A rental firm hires out control-engineering kits to universities and student electronics contests. It needs a desktop ball-balancing platform: a plate that tilts about two crossing axes, so that a student's own PID controller can keep a steel ball in place on it. The unit is the bare mechanism. Each team brings its controller and supply, and reads the ball with a thin touch panel laid on the plate or with a camera overhead.

Hired units lead a hard life. Teams carry them by the plate, hold the plate while wrong code drives it, and send them back with worn joints. The firm's technician must be able to trim the plate level and change a failed drive at a bench with hand tools. The ball needs a place to rest when the unit is idle.

The maker is a small builder of teaching equipment. It has a general workshop, local subcontractors for metal and plastic work of most kinds, and catalogue suppliers of drives, motion parts and fasteners.

| Need | Target or limit |
|---|---|
| Yearly volume | 300 |
| Ball | steel, 38 mm |
| Payload, ball and panel | 0.3 kg, out to 74 mm from the centre on either axis |
| Working tilt | ±10° on both axes at once |
| Level to 10° | within 0.1 s |
| Ball travel along each axis | at least 65 mm from the centre |
| Top face | nothing proud of it |
| Space, plate level, leads aside | 200 x 200 x 150 mm |
| Mass without ball | at most 500 g |
| Supply and signal | 6 V, 5 A; two channels of 1 to 2 ms pulses at 50 Hz; three-way 2.54 mm plugs |
| Plate held against a driven axis, within working tilt | no damage |
| Push on the plate's edge toward its centre, base held | 20 N, no lasting bend |
| Level trim | at least ±1° |
| Change of one drive | within 15 minutes |

**Design reasoning**

**What the loads come to**

The payload weighs 0.3 × 9.81 = 2.9 N. At 74 mm from the centre it asks 2.94 × 74 = 218 N mm of the tilt axis. The harder cases come from people: a hand holding the plate while a drive stalls, and a 20 N push at the edge.

**1. Two fixed drives and a central joint**

The plate stands on a universal joint on a central post. Two links, one at the left and one at the rear, push it up and down.

- Nested gimbal frames around the plate lose on space. A plate 171 mm across leaves 14.5 mm a side inside the 200 mm limit, less than the 20 mm thickness of a standard servo. The inner drive and its lead would also have to move.
- Three lifting legs need three signals, and the controller gives two.
- A plain ball joint in the middle would leave it to the links to keep the plate from turning about the post. The universal joint holds it, so nothing needs aligning.

The joint's pins lie parallel to the servo shafts. It allows 30° on each pin, and the drives can ask for 24°.

**2. Standard servos and a 34 mm crank**

The 50 Hz pulse signal calls for hobby servos. With a 34 mm crank and the link 74 mm from the post, the payload asks 2.9 N × 34 mm = 0.10 N m of a servo, or about 0.12 N m at 10°, where the ball's height above the joint and the weight of plate and linkage add to it. A micro servo stalls near 0.18 N m and bears about a third of that for long, which is too little. A standard metal-gear servo stalls at 1.08 N m and bears 0.36 N m.

A stalled servo turns 6 × 2.5 = 15 W into heat, and overheats if wrong code holds it there. I use a type that cuts the current in its motor to 0.8 A within 3 s. Through its 2.4 Ω that leaves 0.8² × 2.4 = 1.5 W, below the 1.7 W that go with the 0.36 N m it bears for long. All that a stalled servo draws turns into heat, so it may then take only 1.5 / 6 = 0.25 A from the supply; 0.8 A there would be 4.8 W.

Tilting 10° moves the link's top by about 13 mm, which takes 22 to 23° at the servo. At 429°/s that is 0.05 s without load. A 12 mm crank could not move it that far both ways at all. A 60 mm crank would turn each degree of servo play into 60/74 = 0.8° of tilt, against 0.46° here.

**3. Links that survive a popped lower eye**

A single rod with a ball link at each end would do the motion. I use two rods in an A-frame, because nylon eyes wear and pop off. Both rods aim at the upper ball, so if one lower eye lets go, the other rod still carries the plate, though it sags as the cross bolt rocks. The single upper link has no such reserve. Each lower link also carries only half the force.

The price is that two lower balls on one cross bolt act as a hinge, which resists sideways motion. At 10° on both axes the rear arm moves 5 mm sideways. Over an 87 mm link that is 3.3°. The cross bolt therefore passes through a rubber grommet with a steel sleeve in the crank's tip, and rocks there. A rigid hole would put that strain into the crank and servo.

The rods screw 8 mm into links threaded 10 mm deep. That leaves 2 mm each way, or 2/74 rad = 1.5° of level trim.

**4. The held plate sets the sheet thickness**

At the upper end of the working tilt the crank stands about 31° above level, and its lever on the link is 29 mm. A stalled servo then pushes with 1,080/29 = 37 N.

- **Top plate.** With a hand on the opposite arm, the plate bends by 37 × 63 = 2,330 N mm at the flange's edge. A strip only as wide as the 22 mm flange sees 159 MPa in 2 mm sheet. On the same cautious count 1.5 mm would see 283 MPa, past the yield of 5052-H32 at about 190 MPa.
- **Base.** The servo's reaction bends it by 37 × 58 = 2,150 N mm at the post flange's edge, or 146 MPa on a 22 mm strip.
- **Servo bracket.** The crank runs 18.5 mm in front of the lugs' seat. Across the lug holes this bends the two tabs with 37 × 18.5 / 5.33 = 128 MPa, and the direct pull on the outer tab adds about 6 MPa. That holds for a single stall. Wrong code may reverse the load again and again, and 5052-H32 bears only about 117 MPa over 500 million reversals, less beside a hole. How many stalls the tabs last has to be worked out, and they may have to be wider. The same goes for the top plate, the base and the cross bolt's thread.
- **Cross bolt.** Each leg pulls 18.5 N at 10.5 mm from the sleeve, which gives 146 MPa at the thread root. Class 8.8 yields at 640 MPa.

I use the same 2 mm 5052-H32 for all sheet pieces.

**5. A 6 mm post for the side push**

The push reaches the post at the joint, 76.5 mm above the flange hub. It gives 20 × 76.5 / 20.8 = 74 MPa, against about 240 MPa yield for 303 stainless bar. Stock flange couplings and joints fit 6 mm shafts. The base sees 20 × 88.5 = 1,770 N mm; half on each side of the flange, over a 22 mm strip less its screw hole, is 71 MPa. The link takes 8 N, which is 0.26 N m at the servo.

Every clamping screw bears on a flat that stops 1 mm short of the shaft's end. The shoulder catches a loosened screw when someone lifts the unit by its plate.

**6. One outline, turned 45°**

Base and top plate are 125 mm squares with notched sides. The top one is turned so that its corners lie on the tilt axes and reach 85 mm. A square set parallel to the axes would need 171 mm sides and about twice the area for the same reach.

The base's left and rear notches are 24.5 mm deep, to let the cranks dip. At the depth of the other notches, 15.5 mm, a fully lowered crank would pass the base's edge by only 0.9 mm.

The feet stand 113 mm apart. At 10° of tilt a ball 74 mm along the arm has its centre 81 mm out, so the payload overturns by 2.94 × 24.7 = 73 N mm. The unit's own weight resists with about 220 N mm.

**7. A stop for each crank, a cup for the ball**

At 33° downward the link eyes pass only 2.6 mm above the table, or less with the other axis tilted. Beyond that, wrong code would drive them into it and tip the unit. A strap under the base therefore spans each crank's notch and meets the crank at 28.4°. This leaves free its working 23° and the 3.4° that 2 mm of trim can add, and keeps the eyes about 4 mm clear even with the other axis tilted.

A stalled servo presses on the strap with 1,080 / 24.5 = 44 N.

- **Strap.** Over 57 mm between its screws, 44 × 57 / 4 / 10.3 gives 61 MPa.
- **Bracket tabs.** 44 × 18.5 / 5.33 = 153 MPa, and the direct pull adds about 6 MPa. The edge of a shallower notch would stop the crank too, but on a 14 mm lever: 77 N and 267 MPa, past yield.
- **Base.** Half the force crosses it from the strap's free end to the bracket: 22 × 57 / 14.7 = 85 MPa on a 22 mm strip.

The ball sinks only 0.5 mm into its hole, and could drop on a foot when someone carries the unit. A rigid cup therefore stands over the hole, with a rubber ring of 35 mm bore and 3.5 mm cord in a groove 8 mm above the ball's middle. The ball must stretch the ring on its way out. Where the slope resists most, the stretch is 5.2% and the slope 0.225. With rubber at 5.5 MPa this takes 2π × 5.5 × 9.62 × 0.052 × 0.225 = 3.9 N even without friction, against the ball's weight of 2.2 N. The ring hangs free across two gaps in the wall, which may cost a quarter of that and leave 2.9 N. Friction of 0.5 raises the pull to about 15 N, which a hand can give. The gaps let thumb and finger grip the ball and, with the ball out, let a key reach the post's clamp screw.

**Making, at 300 a year**

- Base, top plate, cranks and crank stops: laser-cut 5052. The top plate's eight screw holes are countersunk, so the panel lies flat.
- Servo brackets and ears: laser-cut and bent, with holes near a bend drilled afterwards. The brackets are powder-coated.
- Post and stub: turned from 6 mm 303 bar, with milled flats.
- Pushrods: 3 mm 304 wire, threaded and grooved.
- Couplers: printed in PA12 powder, because their pockets lean two ways. Heat-set inserts carry the threads.
- Ball cup: printed in PA12 powder too, because of the groove inside it.
- Bought: servos, disc horns, universal joint, flange couplings, ball links, grommets, standoffs, feet, lead bands, the cup's rubber ring, ball and fasteners.

**Assembly and service**

1. Screw the feet, brackets and crank stops to the base. Each stop shares one bracket screw.
2. Centre each servo, fit its horn, lower it into its bracket and bolt its lugs at all four holes.
3. Screw down the post flange and the ball cup.
4. Build each linkage along its cross bolt, tightening each lock nut in turn. Push the coupler onto both rods, lock it, and screw the crank to its horn.
5. Build ears, flange, stub, joint and post onto the plate's underside.
6. Lower the post into its flange, clamp it, and bolt the upper balls to the ears.
7. Band the leads, lay the ball in its cup and press the rubber ring into its groove over it. Each team sets its own controller's limits before switching on.

The servo leads cross no moving joint. To change a servo, take out four crank screws and four lug screws, lift it out and move its horn to the new one, centred first. Threads without nylon take medium thread lock.

**Check against the brief**

| Target | Verdict |
|---|---|
| 300 a year | suits these processes; not costed |
| 38 mm ball | met; rests in a 9 mm hole in the base, in a cup whose grip is to be tested |
| 0.3 kg at 74 mm | met; 0.12 N m of 0.36 |
| ±10° on both axes | met; about 23° of servo travel |
| 10° in 0.1 s | 0.05 s unloaded; to be tested with payload |
| 65 mm ball travel | met; plate reaches 85 mm |
| Flush top | met; all eight screws lie flush in 6.3 mm countersinks |
| 200 x 200 x 150 mm | met; 174 x 174 x 127, over the ears |
| 500 g | met by estimate, 447 g; leaves 53 g for any heavier servos |
| Supply and signal | signal met; supply met for stalls, with no margin if both servos stall: 2 × 2.5 = 5 A; the short, higher peak when a running motor reverses isn't shown, has to be measured, and may need a capacitor across each team's supply |
| Held plate | sheet and cross bolt hold a single stall by calculation, but their life under repeated ones isn't known; the servo cuts a long stall from 15 W to 1.5 W, too close to a rule-of-thumb 1.7 W to count as shown, so its maker must state what it bears; a long stall, nylon links, rubber, joint and servo lugs are to be tested |
| 20 N push | post and base hold by calculation; bought joint to be tested |
| ±1° trim | met, ±1.5° |
| 15-minute change | to be tested |

**Weak spots**

- The crank stops and bracket tabs are worked out for a stalled servo only. The blow of a crank that meets its stop at full speed is to be tested. The controller should limit each servo to 28° downward, so that it doesn't stall there. A horn fits only in steps of 360 / (25 × 4) = 3.6° and can sit 1.8° out, more than the 0.4° left before the stop, so the limit has to be set for each servo.
- Above the working tilt the crank's lever shortens. A stall there with the plate held can bend the bracket tabs, so students should limit upward travel too. Wrong code won't: at full upward travel the lever is about 9 mm, which gives 120 N and 417 MPa, past yield. This stays open; the crank needs an upper stop, which isn't in the model yet.
- The plate's face lies 29.5 mm above the pivot and shifts 5 mm sideways at 10°.
- The joint may have up to 1° of backlash, or 1.3 mm at 74 mm.
- Between its arms the plate reaches only 47 mm, which limits circular ball paths.
- The cup's grip on the ball is to be tested, also after long use and with the unit set down hard. Until then the ball must be carried separately, as it can drop on a foot.
- A servo bears only a third of its stall torque for long, so the controller should cut its pulses when the plate is held. Wrong code won't, and then all rests on the servo's own protection. The type bought, and every spare, must have it in the same size, spline and speed, and must draw no more than 0.25 A from the supply once it has cut in. Its stall torque and current must be no higher than 1.08 N m and 2.5 A, or sheet and supply may not bear them; it may cost more than a plain one, and a long stall has to be tested.
- The couplers' side inserts sit close to a rounded edge; their hold is to be tested.

The blow on the crank stops, a long stall and the cup's grip have to be tested before the unit is released for hire. The upper stop, the life of sheet and cross bolt under repeated stalls, and the servo's lasting load and peak current must be settled by then too.

design.py (build123d, millimetres) builds the pieces and their assembly, and ends with product, the parts list, where each made piece names the folder of its shop programs. Its other words: bodies: what moves as one, the first standing still; joins: how the copies of a body hold; joints: a tree, each at 0 in the pose drawn; flexible: thin and springy; loops: pins that close a linkage; cables: drawn only; order: each copy with the way it comes from, and how far; show: about six seconds of the product at work; prop: only held or worked on; flexes: a piece that bends as the hinge; in_place: wound, tied or threaded where it sits; yearly: how many are made in a year; spec: the ratings, loads, sizes and flows of such a product; drives: what moves each axis; tools: tool points with their payload. Part 1 of 2:

FILE: design.py
"""Ball-and-plate PID balancing platform: two servos tilt a plate on a universal joint through two A-frame links."""
import math

from build123d import *


# ---- M3 hardware: the servos shake it, so every thread that has no nylon in it takes medium thread lock
M3, M3_PITCH, M3_SLIP, M3_CLOSE, M3_CLEAR = 3, 0.5, 3.1, 3.2, 3.4
PAN_HEAD, BUTTON_HEAD, CAP_HEAD = (5.6, 2.4), (5.7, 1.65), (5.5, 3)  # across and high
NUT_AF, NUT_H, LOCK_NUT_H = 5.5, 2.4, 4
WASHER_D, WASHER_T = 7, 0.5
SINK_HEAD, SINK_D = 5.5, 6.3  # head of an ISO 7046 screw, and the 90 degree countersink in which it lies flush
FRAME_SCREW_L, HORN_SCREW_L, CLAMP_SCREW_L, SET_SCREW_L = 8, 5, 5, 4
BRACKET_SCREW_L = 10  # two of the eight reach through a crank stop as well
CROSS_BOLT_L, EAR_BOLT_L, STUD_L = 35, 18, 16
LEAD_IN, END_CHAMFER = 0.3, 0.5
PLAY = 0.04  # of slip and running fits, taken off the shaft or added to the bore

# ---- Sheet: 5052 aluminium throughout
SHEET, SHEET_CORNER = 2, 2.5
BEND_R = 2
BEND_OUT = BEND_R + SHEET

# ---- Base and top plate share one outline
SIDE, CORNER_R = 125, 7
NOTCH_MOUTH, NOTCH_DEPTH, NOTCH_FLANK, NOTCH_R = 50, 15.5, 35, 2
CRANK_NOTCH_DEPTH = 24.5  # the cranks dip through the rear notch and the left one
CORNER_HOLE_AT = 80  # from the centre, on the diagonals
SPARE_HOLE_D, SPARE_HOLE_AT = 9, (45, -45)
BALL_D = 38
BALL_SEAT_AT = (29, -29)  # a second 9 mm hole, in which the ball is parked
BALL_REST = math.sqrt(BALL_D**2 - SPARE_HOLE_D**2) / 2  # the parked ball's centre above the base

# ---- Ball cup: rigid, with a rubber ring in a groove above the ball's middle. The groove is deep enough for the ring to stretch over the ball
CUP_RING_BORE, CUP_RING_D = 35, 3.5
CUP_RING_R = (CUP_RING_BORE + CUP_RING_D) / 2
CUP_RING_AT = BALL_REST + math.sqrt(((BALL_D + CUP_RING_D + PLAY) / 2) ** 2 - CUP_RING_R**2)  # above the base, where the ring just meets the ball
CUP_R, CUP_WALL, CUP_GAP = BALL_D / 2 + 0.3, 2, 16
CUP_GROOVE_R = BALL_D / 2 + CUP_RING_D
CUP_RIM_R = CUP_GROOVE_R + 1.5
CUP_FLOOR, CUP_BORE, CUP_SCREW_AT = 2.5, 22, 15.5

# ---- Feet
FOOT_D, FOOT_FLOOR_D, FOOT_H, FOOT_SEAT, FOOT_RECESS, FOOT_WASHER = 18, 14.5, 7, 2.5, 8.5, 10
BASE_TOP = FOOT_H + SHEET

# ---- Standard-size servo: z = 0 under its lugs, on the output's axis
SERVO_L, SERVO_W, SERVO_UP, SERVO_DOWN = 40.3, 20, 10, 26.6
SERVO_OFFSET = 10  # output from the middle of the case
SERVO_SLOPE, SERVO_STEP, SERVO_BEVEL, SERVO_RIDGE_W = 2, 3.5, 1, 14
SERVO_SEAMS = (-19.5, -1)
SERVO_BOSS_D, SERVO_BOSS_H = 13, 1.5
LUG_SPAN, LUG_W, LUG_T, LUG_HOLE = 53.6, 19, 2.5, 4.4
LUG_PITCH, LUG_ACROSS = 48.5, 10  # standard servo's hole pattern
GROMMET_L, GROMMET_W, GROMMET_H, GROMMET_AT = 3, 6, 4, -20
SPLINE_D, SPLINE_ROOT, SPLINE_TEETH, SPLINE_TOP = 5.9, 5.4, 25, 16  # 25T servo spline
SERVO_STALL, SERVO_SPEED, SERVO_TRAVEL = 1.08, 429, 60  # N m and degrees a second at 6 V; degrees each way
SERVO_RATED = SERVO_STALL / 3  # what it bears for good
HORN_D, HORN_T, HORN_HUB_D, HORN_HUB_L, HORN_SOCKET, HORN_PCD = 20, 2.5, 9, 3, 4, 14
HORN_FACE = SPLINE_TOP - HORN_SOCKET + HORN_HUB_L + HORN_T

# ---- The two drives, of the left arm and the rear one: the way outward from the post, and the way the servo's shaft points
UP = Vector(0, 0, 1)
FRONT = (Vector(-1, 0, 0), Vector(0, 1, 0))
REAR = (Vector(0, 1, 0), Vector(-1, 0, 0))
DRIVES = (FRONT, REAR)
SHAFT_OUT, SHAFT_HEIGHT = 40, 13  # from the post, and above the base
SHAFT_Z = BASE_TOP + SHAFT_HEIGHT
LUG_BACK = HORN_FACE + SHEET / 2  # from the lugs to the crank's middle plane, which passes through the post

# ---- Servo bracket: y = 0 where the lugs seat
BRACKET_W, BRACKET_DEPTH = 56, 32.5
BRACKET_GAP = 41.2  # takes the longest standard servo, 40.7, after coating
BRACKET_OUT = SHAFT_OUT - SERVO_OFFSET
TAB_H, BACK_W, BACK_H = 24, 42, 25
FLOOR_TO = 25.5
FLOOR_FROM, RELIEF_R = 5, 0.8  # the floor's edge under the servo
FLOOR_ROWS = (10, 20)
GRID, GRID_HOLE = 7, 3
FLOOR_HOLES = [(s * LUG_PITCH / 2, -row) for s in (-1, 1) for row in FLOOR_ROWS]
TAB_HOLES = [(s * LUG_PITCH / 2, SHAFT_HEIGHT + t * LUG_ACROSS / 2) for s in (-1, 1) for t in (-1, 1)]
BACK_HOLES = [((k - 2.5) * GRID, SHAFT_HEIGHT) for k in range(6)] + [(s * 1.5 * GRID, SHAFT_HEIGHT + t * GRID) for s in (-1, 1) for t in (-1, 1)]

# ---- Crank
CRANK_L, CRANK_HUB_R, CRANK_TIP_R = 34, 10.5, 5
CRANK_BORE = 6.5
CRANK_RISE = 8  # degrees above level when the plate is level
PIN_OUT = SHAFT_OUT + CRANK_L * math.cos(math.radians(CRANK_RISE))
PIN_Z = SHAFT_Z + CRANK_L * math.sin(math.radians(CRANK_RISE))

# ---- Crank stop: a strap under the base, across the crank's notch. The crank meets its outer edge 28.4 degrees down
STOP_W, STOP_L = 15.5, 68
STOP_OUT, STOP_HOLE_AT = BRACKET_OUT + LUG_PITCH / 2, LUG_BACK + FLOOR_ROWS[0]
STOP_SHARES = (0, 6)  # the bracket holes that also hold a stop's end

# ---- Rubber bush in each crank's tip. Tilting one axis carries the other arm sideways, by 5 at 10 degrees on both and by 17 at most:
# the cross bolt then rocks in the rubber, by 3.3 and 11.4 degrees, and neither crank nor servo is strained. No play; it gives 0.02 under the ball
BUSH_HOLE, BUSH_D, BUSH_W, SLEEVE_D = 6, 8, 4, 4

# ---- Post, and the stub above the joint
POST_D = 6
POST_L, POST_END = 83, 12.5  # its ends are turned to a slip fit
FLAT_AT, FLAT_FROM, FLAT_TO = 2.5, 1, 11  # a flat at each end, for the clamping screws
FLAT_WAY = -45  # the clamp screw at the foot points to the front right
TOP_FLAT_WAY = 90  # the set screw at the top points to the rear
STUB_L = 22

# ---- Stock flange coupling for a 6 mm shaft: one on the base, and one under the plate
FLANGE_D, FLANGE_PCD, FLANGE_T, HUB_D, HUB_H, CLAMP_AT = 22, 16, 2, 10, 12, 8

# ---- Stock miniature universal joint, 6 to 6 mm: it alone sets the plate's place and yaw, so nothing needs aligning
JOINT_D = 11
JOINT_L, JOINT_SOCKET = 23, 6
FORK_W, FORK_ROOT, FORK_SLOT, BLOCK, JOINT_PIN_D = 5, 5, 6.05, 6, 2.5
SOCKET_FLOOR = JOINT_L / 2 - JOINT_SOCKET  # from the joint's centre
JOINT_SCREW_AT = SOCKET_FLOOR + JOINT_SOCKET / 2
PIVOT_Z = BASE_TOP + POST_L + SOCKET_FLOOR
PLATE_UNDER = PIVOT_Z + SOCKET_FLOOR + STUB_L
PLATE_TOP = PLATE_UNDER + SHEET

# ---- Ears: each has an upper ball bolted tight to it. The rear one is a copy of the left
LEVER = 74  # from the post to each upper ball
EAR_W, EAR_DEPTH, EAR_FACE, EAR_DROP = 28, 18.5, 9, 11
EAR_PITCH = 2 * (CORNER_HOLE_AT - LEVER)
EAR_FLANGE_END, EAR_FLANGE_W = 4.5, 20
SPACER_D, SPACER_L = 4.2, 6  # a self-clinching M3 standoff, which holds the ball off the cheek
EAR_BALL_Z = PLATE_UNDER - EAR_DROP

LINK_L, LINK_SHANK_D, LINK_EYE_D, LINK_EYE_T, LINK_NECK, LINK_THREAD = 24, 6, 10, 3, 11, 10
LINK_END_D, LINK_BELLY = 5.4, 17  # the shank is slimmer beyond its belly
LINK_BALL_D, LINK_COLLAR_D, LOWER_BALL_W = 7, 4.4, 5
UPPER_BALL_W = 2 * (EAR_FACE - SPACER_L)  # the wider ball swivels 26 degrees each way, of which 23 are used
LINK_ENGAGED = 8  # leaves 2 each way to level the plate, by half turns of the links
LEG_AT = BUSH_W / 2 + 2 * LOCK_NUT_H + LOWER_BALL_W / 2
BOLT_SEAT = LEG_AT + LOWER_BALL_W / 2  # from the crank's middle plane to the cross bolt's head, and to its last nut
SPACER_NUTS_AT = [start - k * LOCK_NUT_H for start in (BUSH_W / 2 + 2 * LOCK_NUT_H, -BUSH_W / 2) for k in (0, 1)]  # their faces, all toward the head
FRAME_L = math.hypot(LEVER - PIN_OUT, EAR_BALL_Z - PIN_Z)
LEG_LEAN = math.degrees(math.atan2(LEG_AT, FRAME_L))
ROD_L, ROD_THREAD = 33, 10  # both rods seat in the coupler's pockets
GROOVE_D, GROOVE_W, GROOVE_FROM_END = 2.3, 3, 4.5  # a set screw's tip lies in each rod's groove and locks it both ways
COUPLER_H, COUPLER_TOP, COUPLER_TOP_T, COUPLER_TOP_R, COUPLER_FOOT_T, COUPLER_FOOT_R = 24, 10.5, 10, 4.5, 9.5, 3
COUPLER_FOOT = 23
INSERT_D, INSERT_L, ROD_INSERT_L, INSERT_SUNK, BORE_SPARE = 4, 6, 3, 0.4, 1  # heat-set inserts
COUPLER_AT = FRAME_L - LINK_L - COUPLER_H
ROD_FROM = LINK_L - LINK_ENGAGED  # along the leg, from its ball
STUD_BORE_L = STUD_L - LINK_ENGAGED + BORE_SPARE

# ---- Leads: three wires side by side, ending in a three-way servo socket of 2.54 mm pitch
WIRE_D, PLUG_PITCH = 1.3, 2.54
PLUG_L, PLUG_W, PLUG_T, PLUG_MOUTH = 14, 7.8, 2.6, 2
BAND_W, BAND_H, BAND_L, BAND_T = 7, 4.6, 3.5, 0.8

# ---- Ratings
PAYLOAD = 0.3  # kg: the ball and a touch panel
WORKING_TILT = 10  # degrees each way, on both axes at once
SERVO_DIP = 28  # the controller's limit downward, 233 of the servo's 500 microseconds: just short of the crank stop, with the lower links about 5 above the table
TILT_RANGE = [-13, 24]  # what the servos give between these limits
LINK_SWING = [-67, 27]  # of an A-frame on its cross bolt, over the same travel
BUSH_ROCK, BUSH_AXIS = 16, -25  # degrees each way, about a line that is square to the A-frame in the middle of that swing
SWING = 27  # degrees at the servos, for 12 degrees of tilt in any direction

LOW = (Align.CENTER, Align.CENTER, Align.MIN)
HIGH = (Align.CENTER, Align.CENTER, Align.MAX)


def polar(radius, degrees):
    return radius * math.cos(math.radians(degrees)), radius * math.sin(math.radians(degrees))


def spot(drive, out, along, z):
    """A point of one drive: outward from the post, along the servo's shaft, above the floor."""
    return drive[0] * out + drive[1] * along + UP * z


def facing(at, way, x=None):
    """The place at which a piece's z points along way."""
    return Location(Plane(at, x_dir=x, z_dir=way))


def upright(drive, out, along, z):
    """A place whose y runs along the servo's shaft."""
    return facing(spot(drive, out, along, z), UP, drive[1].cross(UP))


BRACKETS = [upright(d, BRACKET_OUT, -LUG_BACK, BASE_TOP) for d in DRIVES]
STOPS = [upright(d, STOP_OUT, 0, FOOT_H - SHEET) for d in DRIVES]
STOP_HOLES = [tuple((place * Pos(0, STOP_HOLE_AT)).position)[:2] for place in STOPS]  # of the ends away from the brackets
CUP_HOLES = [polar(CUP_SCREW_AT, way) for way in (45, 225)]
CUP_BASE_HOLES = [(BALL_SEAT_AT[0] + x, BALL_SEAT_AT[1] + y) for x, y in CUP_HOLES]
FEET = [polar(CORNER_HOLE_AT, 45 + 90 * k) for k in range(4)]
BRACKET_HOLES = [tuple((place * Pos(x, y)).position)[:2] for place in BRACKETS for x, y in FLOOR_HOLES]
FLANGE_HOLES = [polar(FLANGE_PCD / 2, 90 * k) for k in range(4)]
CENTRE_HOLES = [polar(FLANGE_PCD / 2, 45 + 90 * k) for k in range(4)]
ARM_HOLES = [polar(LEVER + s * EAR_PITCH / 2, way) for way in (180, 90, 0, 270) for s in (-1, 1)]
EAR_HOLES, SPARE_ARM_HOLES = ARM_HOLES[:4], ARM_HOLES[4:]
HORN_HOLES = [polar(HORN_PCD / 2, 90 * k) for k in range(4)]
CLAMP_HOLE = facing((0, 0, CLAMP_AT), polar(1, FLAT_WAY))
YOKE_HOLE = facing((0, 0, -JOINT_SCREW_AT), polar(1, TOP_FLAT_WAY))


# ---------------------------------------------------------------- Made pieces


def notched_square(depths, turn=0):
    """The outline of base and top plate; depths of the notches at +x, +y, -x and -y."""
    with BuildSketch() as outline:
        corners = []
        for k, depth in enumerate(depths):
            floor = NOTCH_MOUTH / 2 - depth * math.tan(math.radians(NOTCH_FLANK))
            side = [(SIDE / 2, -NOTCH_MOUTH / 2), (SIDE / 2 - depth, -floor), (SIDE / 2 - depth, floor), (SIDE / 2, NOTCH_MOUTH / 2), (SIDE / 2, SIDE / 2)]
            corners += [Vector(p).rotate(Axis.Z, turn + 90 * k) for p in side]
        Polygon(*corners, align=None)
        by_reach = outline.vertices().sort_by_distance((0, 0, 0))
        fillet(by_reach[:-4], NOTCH_R)
        fillet(outline.vertices().sort_by_distance((0, 0, 0))[-4:], CORNER_R)
    return outline.sketch


def make_base():
    outline = notched_square((NOTCH_DEPTH, CRANK_NOTCH_DEPTH, CRANK_NOTCH_DEPTH, NOTCH_DEPTH))
    with BuildPart() as base:
        extrude(outline, amount=SHEET)
        with Locations(*FEET, *BRACKET_HOLES, *FLANGE_HOLES, *STOP_HOLES, *CUP_BASE_HOLES):
            Hole(M3_CLEAR / 2)
        with Locations(SPARE_HOLE_AT, BALL_SEAT_AT):
            Hole(SPARE_HOLE_D / 2)
    return base.part


def make_top_plate():
    outline = notched_square([NOTCH_DEPTH] * 4, turn=45)
    with BuildPart() as plate:
        extrude(outline, amount=SHEET)
        with Locations(*SPARE_ARM_HOLES):
            Hole(M3_CLEAR / 2)
        with Locations(*[(x, y, SHEET) for x, y in CENTRE_HOLES + EAR_HOLES]):
            CounterSinkHole(M3_CLEAR / 2, SINK_D / 2, counter_sink_angle=90)
    return plate.part


def make_servo_bracket():
    with BuildPart() as bracket:
        with BuildSketch(Plane.YZ) as section:  # tabs, floor and back, as bent
            with Locations((-BRACKET_DEPTH / 2, 0)):
                Rectangle(BRACKET_DEPTH, BACK_H, align=(Align.CENTER, Align.MIN))
            fillet(section.vertices().group_by(Axis.Y)[0], BEND_OUT)
            with Locations((-BRACKET_DEPTH / 2, SHEET)):
                RectangleRounded(BRACKET_DEPTH - 2 * SHEET, 2 * BACK_H, BEND_R, align=(Align.CENTER, Align.MIN), mode=Mode.SUBTRACT)
            with Locations((0, TAB_H)):
                Rectangle(2 * BEND_OUT, BACK_H, align=(Align.CENTER, Align.MIN), mode=Mode.SUBTRACT)
        extrude(amount=BRACKET_W / 2, both=True)
        with BuildSketch():  # the gap between the tabs, and the steps from the floor's wings to the back
            RectangleRounded(BRACKET_GAP, 2 * FLOOR_FROM, RELIEF_R)
            with Locations(*[(s * (BACK_W + BRACKET_W) / 2, -FLOOR_TO - BRACKET_DEPTH / 2) for s in (-1, 1)]):
                RectangleRounded(BRACKET_W, BRACKET_DEPTH, RELIEF_R)
        extrude(amount=BACK_H, mode=Mode.SUBTRACT)
        across = bracket.edges().filter_by(Axis.Y)
        wing_corners = [e for e in bracket.edges().filter_by(Axis.Z) if abs(e.center().Y + FLOOR_TO) < 0.01 and abs(e.center().X) > BRACKET_W / 2 - 0.01]
        fillet(across.filter_by_position(Axis.Z, TAB_H - 0.01, BACK_H + 0.01) + wing_corners, SHEET_CORNER)
        with Locations(*FLOOR_HOLES):
            Hole(M3_CLEAR / 2, SHEET)
        with BuildSketch(Plane.XZ):
            with Locations(*TAB_HOLES):
                Circle(M3_CLEAR / 2)
        extrude(amount=SHEET, mode=Mode.SUBTRACT)
        with BuildSketch(Plane.XZ.offset(BRACKET_DEPTH)):
            with Locations(*BACK_HOLES):
                Circle(GRID_HOLE / 2)
        extrude(amount=-SHEET, mode=Mode.SUBTRACT)
    return bracket.part


def make_crank_stop():
    """A strap, alike either way round."""
    with BuildPart() as stop:
        with BuildSketch():
            RectangleRounded(STOP_W, STOP_L, SHEET_CORNER)
            with GridLocations(0, 2 * STOP_HOLE_AT, 1, 2):
                Circle(M3_CLEAR / 2, mode=Mode.SUBTRACT)
        extrude(amount=SHEET)
    return stop.part


def make_crank():
    tangent = math.degrees(math.acos((CRANK_HUB_R - CRANK_TIP_R) / CRANK_L))
    (hub_x, hub_y), (tip_x, tip_y) = polar(CRANK_HUB_R, tangent), polar(CRANK_TIP_R, tangent)
    with BuildPart() as crank:
        with BuildSketch():
            with BuildLine():
                ThreePointArc((hub_x, hub_y), (-CRANK_HUB_R, 0), (hub_x, -hub_y))
                Line((hub_x, -hub_y), (CRANK_L + tip_x, -tip_y))
                ThreePointArc((CRANK_L + tip_x, -tip_y), (CRANK_L + CRANK_TIP_R, 0), (CRANK_L + tip_x, tip_y))
                Line((CRANK_L + tip_x, tip_y), (hub_x, hub_y))
            make_face()
        extrude(amount=SHEET)
        Hole(CRANK_BORE / 2)  # clears the horn's centre screw
        with Locations(*HORN_HOLES):  # 25T disc horn: four M3 on a 14 mm circle
            Hole(M3_CLEAR / 2)
        with Locations((CRANK_L, 0)):
            Hole(BUSH_HOLE / 2)
    return crank.part


def make_ear():
    """z = 0 on the face under the plate, between the two screws; the cheek hangs at -y."""
    with BuildPart() as ear:
        with BuildSketch(Plane.XZ.offset(EAR_FACE)):  # cheek
            with BuildLine():
                middle = EAR_W / 2 - EAR_DEPTH
                Polyline((-EAR_W / 2, middle), (-EAR_W / 2, -BEND_OUT), (EAR_W / 2, -BEND_OUT), (EAR_W / 2, middle))
                ThreePointArc((EAR_W / 2, middle), (0, -EAR_DEPTH), (-EAR_W / 2, middle))
            make_face()
            with Locations((0, -EAR_DROP)):
                Circle(SPACER_D / 2, mode=Mode.SUBTRACT)
        extrude(amount=-SHEET)
        with BuildSketch(Plane.YZ):  # bend
            with Locations((BEND_OUT - EAR_FACE, -BEND_OUT)):
                Circle(BEND_OUT)
                Circle(BEND_R, mode=Mode.SUBTRACT)
                Rectangle(BEND_OUT, BEND_OUT, align=(Align.MAX, Align.MIN), mode=Mode.INTERSECT)
        extrude(amount=EAR_W / 2, both=True)
        with BuildSketch() as flange:
            root = BEND_OUT - EAR_FACE
            Polygon((-EAR_W / 2, root), (EAR_W / 2, root), (EAR_FLANGE_W / 2, EAR_FLANGE_END), (-EAR_FLANGE_W / 2, EAR_FLANGE_END), align=None)
            fillet(flange.vertices().group_by(Axis.Y)[-1], SHEET_CORNER)
            with GridLocations(EAR_PITCH, 0, 2, 1):
                Circle(M3_CLEAR / 2, mode=Mode.SUBTRACT)
        extrude(amount=-SHEET)
    return ear.part


def rims(part, diameter, *heights):
    """The round edges of that diameter about z, at those heights."""
    return [e for e in part.edges().filter_by(GeomType.CIRCLE) if abs(e.radius - diameter / 2) < 0.001 and any(abs(e.arc_center.Z - z) < 0.001 for z in heights)]


def make_post():
    """Alike at both ends; the flat at the foot looks along +x."""
    with BuildPart() as post:
        Cylinder((POST_D - PLAY) / 2, POST_L, align=LOW)
        with Locations((0, 0, POST_L / 2)):
            Cylinder(POST_D / 2, POST_L - 2 * POST_END)
        chamfer(rims(post, POST_D - PLAY, 0, POST_L), END_CHAMFER)
        beside, middle = FLAT_AT + POST_D / 2, (FLAT_FROM + FLAT_TO) / 2
        with Locations(Pos(beside, 0, middle), Rot(0, 0, TOP_FLAT_WAY - FLAT_WAY) * Pos(beside, 0, POST_L - middle)):
            Box(POST_D, POST_D, FLAT_TO - FLAT_FROM, mode=Mode.SUBTRACT)
    return post.part


def make_stub():
    """Joins the upper yoke to the plate's flange; its flat looks along +x and clocks both."""
    with BuildPart() as stub:
        Cylinder((POST_D - PLAY) / 2, STUB_L, align=LOW)
        chamfer(stub.edges().filter_by(GeomType.CIRCLE), END_CHAMFER)
        with Locations((FLAT_AT + POST_D / 2, 0, STUB_L / 2)):
            Box(POST_D, POST_D, STUB_L - 2 * FLAT_FROM, mode=Mode.SUBTRACT)
    return stub.part


def make_pushrod():
    """Threaded M3 at its foot, grooved near its top."""
    with BuildPart() as rod:
        Cylinder(M3 / 2, ROD_L, align=LOW)
        chamfer(rod.edges().filter_by(GeomType.CIRCLE), LEAD_IN)
        with Locations((0, 0, ROD_L - GROOVE_FROM_END)):
            Cylinder(M3, GROOVE_W, mode=Mode.SUBTRACT)
            Cylinder(GROOVE_D / 2, GROOVE_W)
    return rod.part


LEG_PLACES = [Pos(0, s * LEG_AT, 0) * Rot(s * LEG_LEAN, 0, 0) for s in (-1, 1)]
ROD_SEATS = [Pos(0, 0, -COUPLER_AT) * leg * Pos(0, 0, ROD_FROM + ROD_L) for leg in LEG_PLACES]
ROD_LOCKS = [seat * Pos(0, 0, -GROOVE_FROM_END) * Rot(0, 90, 0) for seat in ROD_SEATS]


def make_coupler():
    """Gathers two pushrods into the stud of the upper link; it goes on last, when the legs are on their bolt."""
    with BuildPart() as coupler:
        with BuildSketch():
            RectangleRounded(COUPLER_FOOT_T, COUPLER_FOOT, COUPLER_FOOT_R)
        with BuildSketch(Plane.XY.offset(COUPLER_H)):
            RectangleRounded(COUPLER_TOP_T, COUPLER_TOP, COUPLER_TOP_R)
        loft(ruled=True)
        chamfer(coupler.faces().sort_by(Axis.Z)[0].edges(), END_CHAMFER)
        with Locations(*ROD_SEATS):  # each pocket follows its rod, and is widened inward so that both rods enter at once
            Cylinder(M3_CLEAR / 2, COUPLER_H, align=HIGH, mode=Mode.SUBTRACT)
        with Locations(*[seat.position - UP * LEAD_IN for seat in ROD_SEATS]):
            Cylinder(M3_CLEAR / 2, COUPLER_H, align=HIGH, mode=Mode.SUBTRACT)
        with Locations(*[(0, seat.position.Y, 0) for seat in ROD_SEATS]):
            Cone(M3_CLEAR / 2 + 2 * END_CHAMFER, M3 / 2, 2 * END_CHAMFER + (M3_CLEAR - M3) / 2, align=LOW, mode=Mode.SUBTRACT)
        with Locations(*ROD_LOCKS):
            Cylinder(INSERT_D / 2, COUPLER_TOP_T, align=LOW, mode=Mode.SUBTRACT)
        with Locations((0, 0, COUPLER_H)):
            Hole(INSERT_D / 2, INSERT_SUNK + INSERT_L + BORE_SPARE)
            Hole(M3_CLEAR / 2, STUD_BORE_L)
    return coupler.part


def make_ball_cup():
    """z = 0 on the base. The two gaps take thumb and finger, and the key of the post's clamp screw."""
    outside = CUP_R + CUP_WALL
    under, over = [CUP_RING_AT + s * (CUP_RING_D + PLAY) / 2 for s in (-1, 1)]
    with BuildPart() as cup:
        with BuildSketch(Plane.XZ):
            Polygon((CUP_BORE / 2, 0), (outside, 0), (outside, under - 2 * CUP_WALL), (CUP_RIM_R, under - CUP_WALL), (CUP_RIM_R, over + CUP_WALL), (CUP_R, over + CUP_WALL),
                    (CUP_R, over), (CUP_GROOVE_R, over), (CUP_GROOVE_R, under), (CUP_R, under), (CUP_R, CUP_FLOOR), (CUP_BORE / 2, CUP_FLOOR), align=None)
        revolve(axis=Axis.Z)
        with Locations(Pos(0, 0, CUP_FLOOR) * Rot(0, 0, FLAT_WAY)):  # the gaps, in line with the clamp screw
            Box(2 * BALL_D, CUP_GAP, BALL_D, align=LOW, mode=Mode.SUBTRACT)
        with Locations(*[(x, y, CUP_FLOOR) for x, y in CUP_HOLES]):
            CounterSinkHole(M3_CLEAR / 2, SINK_D / 2, counter_sink_angle=90)
    return cup.part


# ---------------------------------------------------------------- Bought pieces


def make_servo_case():
    near, far = SERVO_L / 2 - SERVO_OFFSET, -SERVO_L / 2 - SERVO_OFFSET
    with BuildPart() as case:
        with Locations((-SERVO_OFFSET, 0, -SERVO_DOWN)):
            Box(SERVO_L, SERVO_W, SERVO_DOWN + SERVO_UP, align=LOW)
        fillet(case.edges().filter_by(Axis.Z), 1.2)
        with BuildSketch(Plane.XY.offset(SERVO_UP)):  # the gear cover steps down round the output gear
            Rectangle(SERVO_W, 2 * SERVO_W, align=(Align.MIN, Align.CENTER))
            Circle(SERVO_W / 2 - SERVO_BEVEL, mode=Mode.SUBTRACT)
        extrude(amount=-SERVO_STEP, mode=Mode.SUBTRACT)
        with BuildSketch(Plane.XZ):  # and falls away at both ends
            deck = SERVO_UP - SERVO_STEP
            Polygon((far, SERVO_UP - SERVO_SLOPE), (-SERVO_OFFSET, SERVO_UP), (far, SERVO_UP), align=None)
            Polygon((near, deck - SERVO_BEVEL), (near, deck), (near - SERVO_BEVEL, deck), align=None)
        extrude(amount=SERVO_W, both=True, mode=Mode.SUBTRACT)
        with Locations((far + 12, 0, SERVO_UP)):  # raised panel for the label
            Box(18, SERVO_RIDGE_W, SERVO_SLOPE + 1, align=HIGH)
        with Locations((0, 0, SERVO_UP)):  # bearing boss, and the cover of the gear beside it
            Cone(SERVO_BOSS_D / 2, SERVO_BOSS_D / 2 - 1, SERVO_BOSS_H, align=LOW)
            with Locations((-8, 0)):
                Cylinder(4.5, 0.8, align=LOW)
        with BuildSketch(*[Plane.XY.offset(z) for z in SERVO_SEAMS]):  # seams of bottom cover, middle case and gear cover
            with Locations((-SERVO_OFFSET, 0)):
                Rectangle(SERVO_L + 1, SERVO_W + 1)
                RectangleRounded(SERVO_L - 0.6, SERVO_W - 0.6, 1, mode=Mode.SUBTRACT)
        extrude(amount=0.3, mode=Mode.SUBTRACT)
        with BuildSketch():  # lugs, with open eyes
            with Locations((-SERVO_OFFSET, 0)):
                RectangleRounded(LUG_SPAN, LUG_W, 1)
                with GridLocations(LUG_PITCH, LUG_ACROSS, 2, 2):
                    Circle(LUG_HOLE / 2, mode=Mode.SUBTRACT)
                with GridLocations(LUG_SPAN, LUG_ACROSS, 2, 2):
                    Rectangle(LUG_HOLE, 2.4, mode=Mode.SUBTRACT)
        extrude(amount=LUG_T)
        with Locations((-SERVO_OFFSET, 0, LUG_T)):  # rib on each lug
            Box(LUG_SPAN - 3, 1.5, 1.2, align=LOW)
        with Locations((-SERVO_OFFSET, 0, -SERVO_DOWN)):  # four case screws, sunk in the corners
            with GridLocations(SERVO_L - 4.4, SERVO_W - 4.4, 2, 2):
                Box(4.6, 4.6, 1.8, align=LOW, mode=Mode.SUBTRACT)
                Cylinder(1.8, 1.8, align=LOW)
                Box(2.2, 0.5, 0.9, align=LOW, mode=Mode.SUBTRACT)
                Box(0.5, 2.2, 0.9, align=LOW, mode=Mode.SUBTRACT)
        with Locations((near + GROMMET_L / 2, 0, GROMMET_AT)):  # the lead's grommet
            Box(GROMMET_L, GROMMET_W, GROMMET_H)
            Box(GROMMET_L, 3 * WIRE_D + 0.4, WIRE_D + 0.4, mode=Mode.SUBTRACT)
        with Locations((0, 0, SERVO_UP + SERVO_BOSS_H)):
            Hole(SPLINE_D / 2 + PLAY / 2, SERVO_UP)
    return case.part


def spline(play):
    with BuildSketch() as teeth:
        Polygon(*[polar(((SPLINE_ROOT if k % 2 else SPLINE_D) + play) / 2, 180 * k / SPLINE_TEETH) for k in range(2 * SPLINE_TEETH)], align=None)
    return teeth.sketch


def make_servo_output():
    teeth = Plane.XY.offset(SPLINE_TOP) * spline(0)
    with BuildPart() as output:
        with Locations((0, 0, SERVO_BOSS_H)):
            Cylinder(SPLINE_D / 2, SERVO_UP, align=LOW)
        extrude(teeth, amount=SERVO_UP + SERVO_BOSS_H - SPLINE_TOP)
        with Locations((0, 0, SPLINE_TOP)):
            Hole(M3 / 2, HORN_SCREW_L + 1)
    return output.part


def make_disc_horn():
    """z = 0 on the face that takes the crank."""
    socket = Plane.XY.offset(-HORN_T - HORN_HUB_L) * spline(0.02)
    with BuildPart() as horn:
        Cylinder(HORN_D / 2, HORN_T, align=HIGH)
        Cylinder(HORN_HUB_D / 2, HORN_T + HORN_HUB_L, align=HIGH)
        chamfer(rims(horn, HORN_D, 0, -HORN_T), LEAD_IN)
        extrude(socket, amount=HORN_SOCKET, mode=Mode.SUBTRACT)
        Hole(M3_CLOSE / 2)
        with Locations(*HORN_HOLES):
            Hole(M3 / 2)
    return horn.part


def make_flange():
    """z = 0 on its seat; the tapped hole lies between two screw holes."""
    with BuildPart() as flange:
        Cylinder(FLANGE_D / 2, FLANGE_T, align=LOW)
        Cylinder(HUB_D / 2, HUB_H, align=LOW)
        Hole(POST_D / 2)
        chamfer(rims(flange, FLANGE_D, FLANGE_T) + rims(flange, HUB_D, HUB_H) + rims(flange, POST_D, HUB_H), LEAD_IN)
        with Locations(*FLANGE_HOLES):
            Hole(M3_CLOSE / 2)
        with Locations(CLAMP_HOLE):
            Cylinder(M3 / 2, HUB_D, align=LOW, mode=Mode.SUBTRACT)
    return flange.part


def make_yoke():
    """Either half of the universal joint, about the joint's centre: its socket opens toward -z, its pins and set screw lie along y."""
    with BuildPart() as yoke:
        with Locations((0, 0, -JOINT_L / 2)):
            Cylinder(JOINT_D / 2, (JOINT_L + FORK_W) / 2, align=LOW)
            Cylinder(POST_D / 2, JOINT_SOCKET, align=LOW, mode=Mode.SUBTRACT)
        chamfer(rims(yoke, JOINT_D, -JOINT_L / 2), END_CHAMFER)
        chamfer(rims(yoke, POST_D, -JOINT_L / 2), LEAD_IN)
        with BuildSketch(Plane.XZ):  # all but a round-ended cheek
            Rectangle(2 * JOINT_D, 2 * FORK_ROOT)
            Rectangle(FORK_W, FORK_ROOT, align=(Align.CENTER, Align.MAX), mode=Mode.SUBTRACT)
            Circle(FORK_W / 2, mode=Mode.SUBTRACT)
            Circle((JOINT_PIN_D + PLAY / 2) / 2)
        extrude(amount=JOINT_D, both=True, mode=Mode.SUBTRACT)
        Box(JOINT_D, FORK_SLOT, 2 * FORK_ROOT, mode=Mode.SUBTRACT)
        with Locations(YOKE_HOLE):
            Cylinder(M3 / 2, JOINT_D, align=LOW, mode=Mode.SUBTRACT)
    return yoke.part


def make_spider_block():
    """The universal joint's centre, with its four pins."""
    with BuildPart() as block:
        Box(BLOCK, BLOCK, BLOCK)
        chamfer(block.edges(), LEAD_IN)
        with Locations(Rot(90, 0, 0), Rot(0, 90, 0)):
            Cylinder(JOINT_PIN_D / 2, JOINT_D - 2 * LEAD_IN)
    return block.part


def make_crank_bush():
    """A grommet; z = 0 in the middle of the crank."""
    with BuildPart() as bush:
        Cylinder(BUSH_D / 2, BUSH_W)
        fillet(bush.edges().filter_by(GeomType.CIRCLE), END_CHAMFER)
        Cylinder(BUSH_D, SHEET, mode=Mode.SUBTRACT)
        Cylinder(BUSH_HOLE / 2, SHEET)
        Hole(SLEEVE_D / 2)
    return bush.part


def make_ball_link():
    """The ball's centre is the origin, its bore runs along y, the shank points along +z."""
    with BuildPart() as link:
        with BuildSketch(Plane.XZ):  # flat eye, blending into the shank
            Circle(LINK_EYE_D / 2)
            x, z = polar(LINK_EYE_D / 2, 18)
            side = [(x, z), (LINK_SHANK_D / 2, LINK_NECK - 4), (LINK_SHANK_D / 2 - 0.5, LINK_NECK + 2)]
            Polygon(*side, *[(-u, v) for u, v in reversed(side)], align=None)
        extrude(amount=LINK_EYE_T / 2, both=True)
        with BuildSketch(Plane.XZ):
            Polygon((0, LINK_EYE_D / 2 - 1), (LINK_EYE_T / 2 - 0.2, LINK_EYE_D / 2 - 1), (LINK_SHANK_D / 2, LINK_NECK),
                    (LINK_SHANK_D / 2, LINK_BELLY), (LINK_END_D / 2, LINK_BELLY + 2), (LINK_END_D / 2, LINK_L), (0, LINK_L), align=None)
        revolve(axis=Axis.Z)
        Sphere((LINK_BALL_D + PLAY) / 2, rotation=(90, 0, 0), mode=Mode.SUBTRACT)
        with Locations((0, 0, LINK_L)):
            Hole(M3 / 2, LINK_THREAD)
    return link.part


def make_link_ball(width):
    with BuildPart() as ball:
        Sphere(LINK_BALL_D / 2, rotation=(90, 0, 0))
        Cylinder(LINK_COLLAR_D / 2, width, rotation=(90, 0, 0))
        Box(2 * LINK_BALL_D, width, 2 * LINK_BALL_D, mode=Mode.INTERSECT)
        Cylinder(M3_SLIP / 2, LINK_BALL_D, rotation=(90, 0, 0), mode=Mode.SUBTRACT)
    return ball.part


def make_foot():
    """z = 0 under the base; the nut lies in its recess."""
    with BuildPart() as foot:
        Cone(FOOT_FLOOR_D / 2, FOOT_D / 2, FOOT_H, align=HIGH)
        fillet(foot.edges().group_by(Axis.Z)[0], 0.8)
        Hole(M3_CLEAR / 2)
        with Locations((0, 0, -FOOT_SEAT)):
            Cylinder(FOOT_RECESS / 2, FOOT_H, align=HIGH, mode=Mode.SUBTRACT)
            Cylinder(FOOT_WASHER / 2, 1, align=LOW, mode=Mode.SUBTRACT)
    return foot.part


def make_foot_washer():
    """Moulded into the foot."""
    with BuildPart() as washer:
        with Locations((0, 0, -FOOT_SEAT)):
            Cylinder(FOOT_WASHER / 2, 1, align=LOW)
        Hole(M3_CLEAR / 2)
    return washer.part


def make_ball():
    with BuildPart() as ball:
        Sphere(BALL_D / 2)
    return ball.part


def make_cup_ring():
    with BuildPart() as ring:
        Torus(CUP_RING_R, CUP_RING_D / 2)
    return ring.part


def make_plug():
    """The wires enter at z = 0 and lie side by side along x."""
    with BuildPart() as plug:
        Box(PLUG_W, PLUG_T, PLUG_L, align=LOW)
        chamfer(plug.edges().filter_by(Axis.Z).group_by(Axis.Y)[0], 0.5)  # the two bevels that key it
        with GridLocations(PLUG_PITCH, 0, 3, 1):
            Box(1.8, 1.8, PLUG_MOUTH, align=LOW, mode=Mode.SUBTRACT)
            with Locations((0, 0, PLUG_L)):
                Box(1, 1, 6, align=HIGH, mode=Mode.SUBTRACT)
            with Locations((0, PLUG_T / 2, PLUG_L - 5)):  # windows of the contacts' latches
                Box(1.5, 0.8, 3, mode=Mode.SUBTRACT)
    return plug.part


def make_band():
    with BuildPart() as band:
        with BuildSketch():
            RectangleRounded(BAND_W + 2 * BAND_T, BAND_H + 2 * BAND_T, 1 + BAND_T)
            RectangleRounded(BAND_W, BAND_H, 1, mode=Mode.SUBTRACT)
        extrude(amount=BAND_L / 2, both=True)
    return band.part


def shank(length):
    with BuildPart() as threaded:
        Cylinder(M3 / 2, length, align=HIGH)
        chamfer(threaded.edges().group_by(Axis.Z)[0], 0.35)
    return threaded.part


def cross_recess(depth):
    with BuildPart() as recess:
        Box(3, 0.7, depth, align=HIGH)
        Box(0.7, 3, depth, align=HIGH)
        Cone(0.5, 1.6, depth, align=HIGH, mode=Mode.INTERSECT)
    return recess.part


def hex_socket(across, depth):
    with BuildPart() as socket:
        with BuildSketch():
            RegularPolygon(across / 2, 6, major_radius=False)
        extrude(amount=-depth)
    return socket.part


def make_pan_screw(length):
    """ISO 7045"""
    across, high = PAN_HEAD
    body, recess = shank(length), Pos(0, 0, high) * cross_recess(1.4)
    with BuildPart() as screw:
        Cylinder(across / 2, high, align=LOW)
        fillet(screw.edges().group_by(Axis.Z)[-1], 1.3)
        add(body)
        add(recess, mode=Mode.SUBTRACT)
    return screw.part


def make_countersunk_screw(length):
    """ISO 7046; z = 0 on top of the head."""
    body, recess = shank(length), cross_recess(1.6)
    with BuildPart() as screw:
        Cone(M3 / 2, SINK_D / 2, (SINK_D - M3) / 2, align=HIGH)
        Cylinder(SINK_HEAD / 2, length, align=HIGH, mode=Mode.INTERSECT)
        add(body)
        add(recess, mode=Mode.SUBTRACT)
    return screw.part


def make_button_screw(length):
    """ISO 7380"""
    across, high = BUTTON_HEAD
    crown, rim = (1.3, high), (across / 2, 0.25)
    body, socket = shank(length), Pos(0, 0, high) * hex_socket(2, 1)
    with BuildPart() as screw:
        with BuildSketch(Plane.XZ):
            with BuildLine():
                Polyline(crown, (0, high), (0, 0), (across / 2, 0), rim)
                RadiusArc(rim, crown, -3.5)
            make_face()
        revolve(axis=Axis.Z)
        add(body)
        add(socket, mode=Mode.SUBTRACT)
    return screw.part


def make_cap_screw(length):
    """ISO 4762"""
    across, high = CAP_HEAD
    body, socket = shank(length), Pos(0, 0, high) * hex_socket(2.5, 1.65)
    with BuildPart() as screw:
        Cylinder(across / 2, high, align=LOW)
        chamfer(screw.edges().group_by(Axis.Z)[-1], 0.3)
        add(body)
        add(socket, mode=Mode.SUBTRACT)
    return screw.part


def make_set_screw(length):
    """ISO 4026"""
    body, socket = shank(length), hex_socket(1.5, 1.2)
    with BuildPart() as screw:
        add(body)
        add(socket, mode=Mode.SUBTRACT)
    return screw.part


def make_ring(across, high, bore):
    """An ISO 7089 washer, the bush's sleeve, or a standoff."""
    with BuildPart() as ring:
        Cylinder(across / 2, high, align=LOW)
        Hole(bore / 2)
    return ring.part


def make_insert(length):
    with BuildPart() as insert:
        Cylinder(INSERT_D / 2, length, align=HIGH)
        Hole(M3 / 2)
    return insert.part


def make_nut(locking=False):
    """ISO 4032, or ISO 10511 with its nylon ring."""
    with BuildPart() as nut:
        with BuildSketch():
            RegularPolygon(NUT_AF / 2, 6, major_radius=False)
        extrude(amount=NUT_H)
        with BuildSketch(Plane.XZ):
            Polygon((0, 0), (2.7, 0), (3.3, 0.4), (3.3, NUT_H - 0.4), (2.7, NUT_H), (0, NUT_H), align=None)
        revolve(axis=Axis.Z, mode=Mode.INTERSECT)
        if locking:
            Cylinder(2.6, LOCK_NUT_H, align=LOW)
            fillet(nut.edges().group_by(Axis.Z)[-1], 0.5)
        Hole(M3 / 2)
    return nut.part


# ---------------------------------------------------------------- Places

SERVOS = [facing(spot(d, SHAFT_OUT, -LUG_BACK, SHAFT_Z), d[1], d[0]) for d in DRIVES]
CRANK_PINS = [spot(d, PIN_OUT, 0, PIN_Z) for d in DRIVES]
EAR_BALLS = [spot(d, LEVER, 0, EAR_BALL_Z) for d in DRIVES]
OUTPUTS = [facing(spot(d, SHAFT_OUT, -LUG_BACK, SHAFT_Z), d[1], pin - spot(d, SHAFT_OUT, 0, SHAFT_Z)) for d, pin in zip(DRIVES, CRANK_PINS)]
HORNS = [place * Pos(0, 0, HORN_FACE) for place in OUTPUTS]
A_FRAMES = [facing(pin, ball - pin, d[1].cross(ball - pin)) for d, pin, ball in zip(DRIVES, CRANK_PINS, EAR_BALLS)]
LEGS = [frame * leg for frame in A_FRAMES for leg in LEG_PLACES]
COUPLERS = [frame * Pos(0, 0, COUPLER_AT) for frame in A_FRAMES]
LOCKS = [place * lock for place in COUPLERS for lock in ROD_LOCKS]
LUG_EYES = [place * Pos(x, 0, z) for place in BRACKETS for x, z in TAB_HOLES]  # all four eyes of each servo are bolted
EARS = [upright(d, LEVER, 0, PLATE_UNDER) for d in DRIVES]
EAR_PINS = [ear * Pos(0, 0, -EAR_DROP) for ear in EARS]
FLIP, TO_SERVO, FROM_SERVO = Rot(180, 0, 0), Rot(90, 0, 0), Rot(-90, 0, 0)
PIVOT = Pos(0, 0, PIVOT_Z)
UPPER_YOKE = PIVOT * Rot(0, 0, TOP_FLAT_WAY) * FLIP
POST_FLANGE, PLATE_FLANGE = Pos(0, 0, BASE_TOP), Pos(0, 0, PLATE_UNDER) * Rot(0, 0, FLAT_WAY) * FLIP
SET_SCREWS = [PLATE_FLANGE * CLAMP_HOLE, UPPER_YOKE * YOKE_HOLE, PIVOT * YOKE_HOLE]
BALL_Z = BASE_TOP + BALL_REST

# The front lead is folded twice and banded; the rear one lies coiled behind its servo
GROMMETS = [(place * Pos(SERVO_L / 2 - SERVO_OFFSET + 0.5, 0, GROMMET_AT)).position for place in SERVOS]
FRONT_LEAD = [GROMMETS[0], (-56, -38.6, 22), (-64, -39, 20.5), (-73.5, -42.5, 16.5), (-84, -49, 12), (-93.5, -58.5, 7),
              (-97, -67, 4.7), (-98.6, -78, 3.2), (-102, -85, 2.2), (-108, -86.5, 2), (-114, -80, 2), (-112.7, -70.5, 2.7), (-105.3, -63.5, 4.7), (-97.6, -55.8, 7),
              (-94, -46, 10.5), (-91.5, -40, 13.5), (-87.5, -37.5, 14.7), (-85.3, -41.5, 14), (-90, -47.5, 10.7), (-96.2, -56.7, 7),
              (-104.2, -64.7, 4.7), (-111.2, -71.5, 2.7), (-112.4, -79.5, 2), (-107.8, -84.7, 2), (-103, -83.5, 2.2), (-100.2, -77, 3.2), (-98.6, -66.5, 4.7), (-94.9, -57.6, 7),
              (-88.3, -49, 12.5), (-82.5, -44, 16.7)]
COIL_X, COIL_Y, COIL_Z, COIL_HALF_W, COIL_HALF_L, COIL_STEP = 35.5, 82, 3.1, 13, 16, 1.5
COIL = [(COIL_X + polar(COIL_HALF_W - COIL_STEP * way / 360, way)[0], COIL_Y + polar(COIL_HALF_L - COIL_STEP * way / 360, way)[1], COIL_Z) for way in range(45, 1000, 45)]
REAR_LEAD = [GROMMETS[1], (38.5, 56, 22), (39.5, 64, 20), (44, 73, 13.5), (48, 83, 6.5), *COIL, (38.5, 73.5, 2.2)]
PLUGS = [facing((-78.3, -38.3, 18.8), (6, 11.5, 2.5), (-4, 0.8, 6)), facing((38, 78, PLUG_T / 2), (-0.2, 1, 0), (1, 0.2, 0))]
BANDS = [facing((-95.6, -57.2, 7), (2, 3, 0.9), (3, -2, 0)), facing((COIL_X - COIL_HALF_W + 1.5 * COIL_STEP, COIL_Y, COIL_Z), (0, 1, 0), (1, 0, 0))]


def wire(path, plug, k):
    """One wire of a lead, which stands on edge: k = 1 is the uppermost."""
    points = [Vector(p) + UP * (k * WIRE_D) for p in path] + [(plug * Pos(k * PLUG_PITCH, 0, z)).position for z in (-1, PLUG_MOUTH - 0.2)]
    ways = [(points[min(i + 1, len(points) - 1)] - points[max(i - 1, 0)]).normalized() for i in range(len(points))]
    ways[-2] = ways[-1]
    return [["frame", list(p), list(w)] for p, w in zip(points, ways)]

if __name__ == "__main__":
    bracket, crank, ear, rod, coupler = make_servo_bracket(), make_crank(), make_ear(), make_pushrod(), make_coupler()
    case, output, horn, link = make_servo_case(), make_servo_output(), make_disc_horn(), make_ball_link()
    lower_ball, upper_ball, flange, yoke, bush = make_link_ball(LOWER_BALL_W), make_link_ball(UPPER_BALL_W), make_flange(), make_yoke(), make_crank_bush()
    foot, washer, plug, band, stud = make_foot(), make_foot_washer(), make_plug(), make_band(), make_set_screw(STUD_L)
    insert, rod_insert = make_insert(INSERT_L), make_insert(ROD_INSERT_L)
    stop, bracket_screw = make_crank_stop(), make_pan_screw(BRACKET_SCREW_L)
    lug_washer, sleeve, spacer = make_ring(WASHER_D, WASHER_T, M3_CLOSE), make_ring(SLEEVE_D, BUSH_W, M3_SLIP), make_ring(SPACER_D, SPACER_L, M3)
    pan_screw, horn_screw, cross_bolt, set_screw = make_pan_screw(FRAME_SCREW_L), make_button_screw(HORN_SCREW_L), make_cap_screw(CROSS_BOLT_L), make_set_screw(SET_SCREW_L)
    sunk_screw, ear_bolt, nut, lock_nut = make_countersunk_screw(FRAME_SCREW_L), make_cap_screw(EAR_BOLT_L), make_nut(), make_nut(locking=True)
    assembly = Compound(children=[
        Pos(0, 0, FOOT_H) * make_base(),  # Base-1
        *[Pos(x, y, FOOT_H) * foot for x, y in FEET],  # Foot
        *[Pos(x, y, FOOT_H) * washer for x, y in FEET],  # Foot washer
        *[Pos(x, y, BASE_TOP) * pan_screw for x, y in FEET],  # Foot screw
        *[Pos(x, y, FOOT_H - FOOT_SEAT) * FLIP * nut for x, y in FEET],  # Foot nut
        *[place * bracket for place in BRACKETS],  # Servo bracket
        *[Pos(x, y, BASE_TOP + SHEET) * bracket_screw for x, y in BRACKET_HOLES],  # Bracket screw
        *[Pos(x, y, FOOT_H - SHEET * (n in STOP_SHARES)) * FLIP * nut for n, (x, y) in enumerate(BRACKET_HOLES)],  # Bracket nut
        *[place * stop for place in STOPS],  # Crank stop
        *[Pos(x, y, BASE_TOP) * pan_screw for x, y in STOP_HOLES],  # Stop screw
        *[Pos(x, y, FOOT_H - SHEET) * FLIP * nut for x, y in STOP_HOLES],  # Stop nut
        POST_FLANGE * flange,  # Post flange-1
        *[Pos(x, y, BASE_TOP + FLANGE_T) * pan_screw for x, y in FLANGE_HOLES],  # Flange screw
        *[Pos(x, y, FOOT_H) * FLIP * nut for x, y in FLANGE_HOLES],  # Flange nut
        Pos(0, 0, BASE_TOP) * Rot(0, 0, FLAT_WAY) * make_post(),  # Post-1
        POST_FLANGE * CLAMP_HOLE * Pos(0, 0, FLAT_AT + CLAMP_SCREW_L) * make_cap_screw(CLAMP_SCREW_L),  # Clamp screw-1
        PIVOT * yoke,  # Lower yoke-1
        PIVOT * make_spider_block(),  # Spider block-1
        UPPER_YOKE * yoke,  # Upper yoke-1
        Pos(0, 0, PLATE_UNDER - STUB_L) * make_stub(),  # Stub-1
        PLATE_FLANGE * flange,  # Plate flange-1
        *[place * Pos(0, 0, FLAT_AT + SET_SCREW_L) * set_screw for place in SET_SCREWS],  # Set screw
        Pos(0, 0, PLATE_UNDER) * make_top_plate(),  # Top plate-1
        *[Pos(x, y, PLATE_TOP) * sunk_screw for x, y in CENTRE_HOLES],  # Plate screw
        *[PLATE_FLANGE * Rot(0, 0, 90 * k) * Pos(0, FLANGE_PCD / 2, FLANGE_T) * nut for k in range(4)],  # Plate nut
        *[place * ear for place in EARS],  # Ear
        *[Pos(x, y, PLATE_TOP) * sunk_screw for x, y in EAR_HOLES],  # Ear screw
        *[Pos(x, y, PLATE_UNDER - SHEET) * FLIP * nut for x, y in EAR_HOLES],  # Ear nut
        *[pin * FROM_SERVO * Pos(0, 0, UPPER_BALL_W / 2) * ear_bolt for pin in EAR_PINS],  # Ear bolt
        *[pin * FROM_SERVO * Pos(0, 0, -EAR_FACE) * spacer for pin in EAR_PINS],  # Ear spacer
        *[pin * TO_SERVO * Pos(0, 0, EAR_FACE) * lock_nut for pin in EAR_PINS],  # Ear bolt nut
        *[place * case for place in SERVOS],  # Servo case
        *[place * output for place in OUTPUTS],  # Servo output
        *[place * Pos(0, -SHEET, 0) * TO_SERVO * pan_screw for place in LUG_EYES],  # Lug screw
        *[place * Pos(0, LUG_T, 0) * FROM_SERVO * lug_washer for place in LUG_EYES],  # Lug washer
        *[place * Pos(0, LUG_T + WASHER_T, 0) * FROM_SERVO * Rot(0, 0, 30) * nut for place in LUG_EYES],  # Lug nut
        *[place * horn for place in HORNS],  # Disc horn
        *[place * horn_screw for place in HORNS],  # Horn screw
        *[place * crank for place in HORNS],  # Crank
        *[place * Pos(x, y, SHEET) * horn_screw for place in HORNS for x, y in HORN_HOLES],  # Crank screw
        *[frame * TO_SERVO * bush for frame in A_FRAMES],  # Crank bush
        *[frame * TO_SERVO * Pos(0, 0, -BUSH_W / 2) * sleeve for frame in A_FRAMES],  # Bush sleeve
        *[frame * FROM_SERVO * Pos(0, 0, BOLT_SEAT) * cross_bolt for frame in A_FRAMES],  # Cross bolt
        *[frame * Pos(0, y, 0) * TO_SERVO * lock_nut for frame in A_FRAMES for y in SPACER_NUTS_AT],  # Spacer nut
        *[frame * TO_SERVO * Pos(0, 0, BOLT_SEAT) * lock_nut for frame in A_FRAMES],  # Cross nut
        *[frame * Pos(0, s * LEG_AT, 0) * lower_ball for frame in A_FRAMES for s in (-1, 1)],  # Lower link ball
        *[leg * link for leg in LEGS],  # Lower link
        *[leg * Pos(0, 0, ROD_FROM) * rod for leg in LEGS],  # Pushrod
        *[place * coupler for place in COUPLERS],  # Coupler
        *[place * Pos(0, 0, COUPLER_FOOT_T / 2) * rod_insert for place in LOCKS],  # Rod insert
        *[place * Pos(0, 0, GROOVE_D / 2 + SET_SCREW_L) * set_screw for place in LOCKS],  # Rod screw
        *[place * Pos(0, 0, COUPLER_H - INSERT_SUNK) * insert for place in COUPLERS],  # Insert
        *[frame * Pos(0, 0, FRAME_L - LINK_L + LINK_ENGAGED) * stud for frame in A_FRAMES],  # Stud
        *[frame * Pos(0, 0, FRAME_L) * FLIP * link for frame in A_FRAMES],  # Upper link
        *[frame * Pos(0, 0, FRAME_L) * upper_ball for frame in A_FRAMES],  # Upper link ball
        *[place * plug for place in PLUGS],  # Servo plug
        *[place * band for place in BANDS],  # Lead band
        Pos(*BALL_SEAT_AT, BASE_TOP) * make_ball_cup(),  # Ball cup-1
        Pos(*BALL_SEAT_AT, BASE_TOP + CUP_RING_AT) * make_cup_ring(),  # Cup ring-1
        *[Pos(x, y, BASE_TOP + CUP_FLOOR) * sunk_screw for x, y in CUP_BASE_HOLES],  # Cup screw
        *[Pos(x, y, FOOT_H) * FLIP * nut for x, y in CUP_BASE_HOLES],  # Cup nut
        Pos(*BALL_SEAT_AT, BALL_Z) * make_ball(),  # Ball-1
    ])


def copies(name, *numbers):
    return [f"{name}-{n}" for n in numbers]


def share(name, each, k):
    """The copies that belong to drive k: 0 the front, 1 the rear."""
    return copies(name, *range(each * k + 1, each * k + each + 1))


def every(name, count):
    return share(name, count, 0)


def thread(male, start, end):
    return {"male": male, "d": M3, "pitch": M3_PITCH, "from": list(start), "to": list(end)}


def tapped_wall(place, outside):
    """The thread through a hub's wall, from the shaft's bore outward."""
    return thread(False, (place * Pos(0, 0, POST_D / 2)).position, (place * Pos(0, 0, outside / 2)).position)


def put(names, way=None, travel=15):
    return {"put": names} if way is None else {"put": names, "from": list(way), "travel": travel}


def way_of(place):
    return Plane(place).z_dir


def linkage_steps(k):
    """Legs, nuts and crank go onto the cross bolt one by one, each nut steel end first and tightened in its turn; the coupler then closes the A-frame."""
    tip, along, across = -DRIVES[k][1], way_of(A_FRAMES[k]), way_of(LOCKS[2 * k])
    one = lambda name: share(name, 1, k)
    on_bolt = lambda name: put([name], tip, CROSS_BOLT_L)
    legs = zip(("tip", "head"), LEGS[2 * k:], share("Pushrod", 2, k), share("Lower link", 2, k), share("Lower link ball", 2, k))
    nuts = share("Spacer nut", 4, k)
    return [
        *[{"group": f"{end} leg {k + 1}", "steps": [put([link, ball]), put([rod], way_of(leg))]} for end, leg, rod, link, ball in legs],
        {"group": f"crank {k + 1}", "steps": [put(one("Crank")), put(one("Crank bush"), tip), put(one("Bush sleeve"), tip)]},
        {"group": f"coupler {k + 1}", "steps": [
            put(one("Coupler")), put(one("Insert"), along), put(share("Rod insert", 2, k), across),
            put(one("Stud"), along),  # driven to depth before the link covers its socket
            put(one("Upper link") + one("Upper link ball"), along)]},
        {"group": f"{SIDES[k]} linkage", "steps": [
            put(one("Cross bolt")),
            *map(on_bolt, (f"@head leg {k + 1}", *nuts[:2], f"@crank {k + 1}", *nuts[2:], f"@tip leg {k + 1}", *one("Cross nut"))),
            put([f"@coupler {k + 1}"], along), put(share("Rod screw", 2, k), across)]},
        put([f"@{SIDES[k]} linkage"], -tip, 5), put(share("Crank screw", 4, k), -tip, 10),
    ]
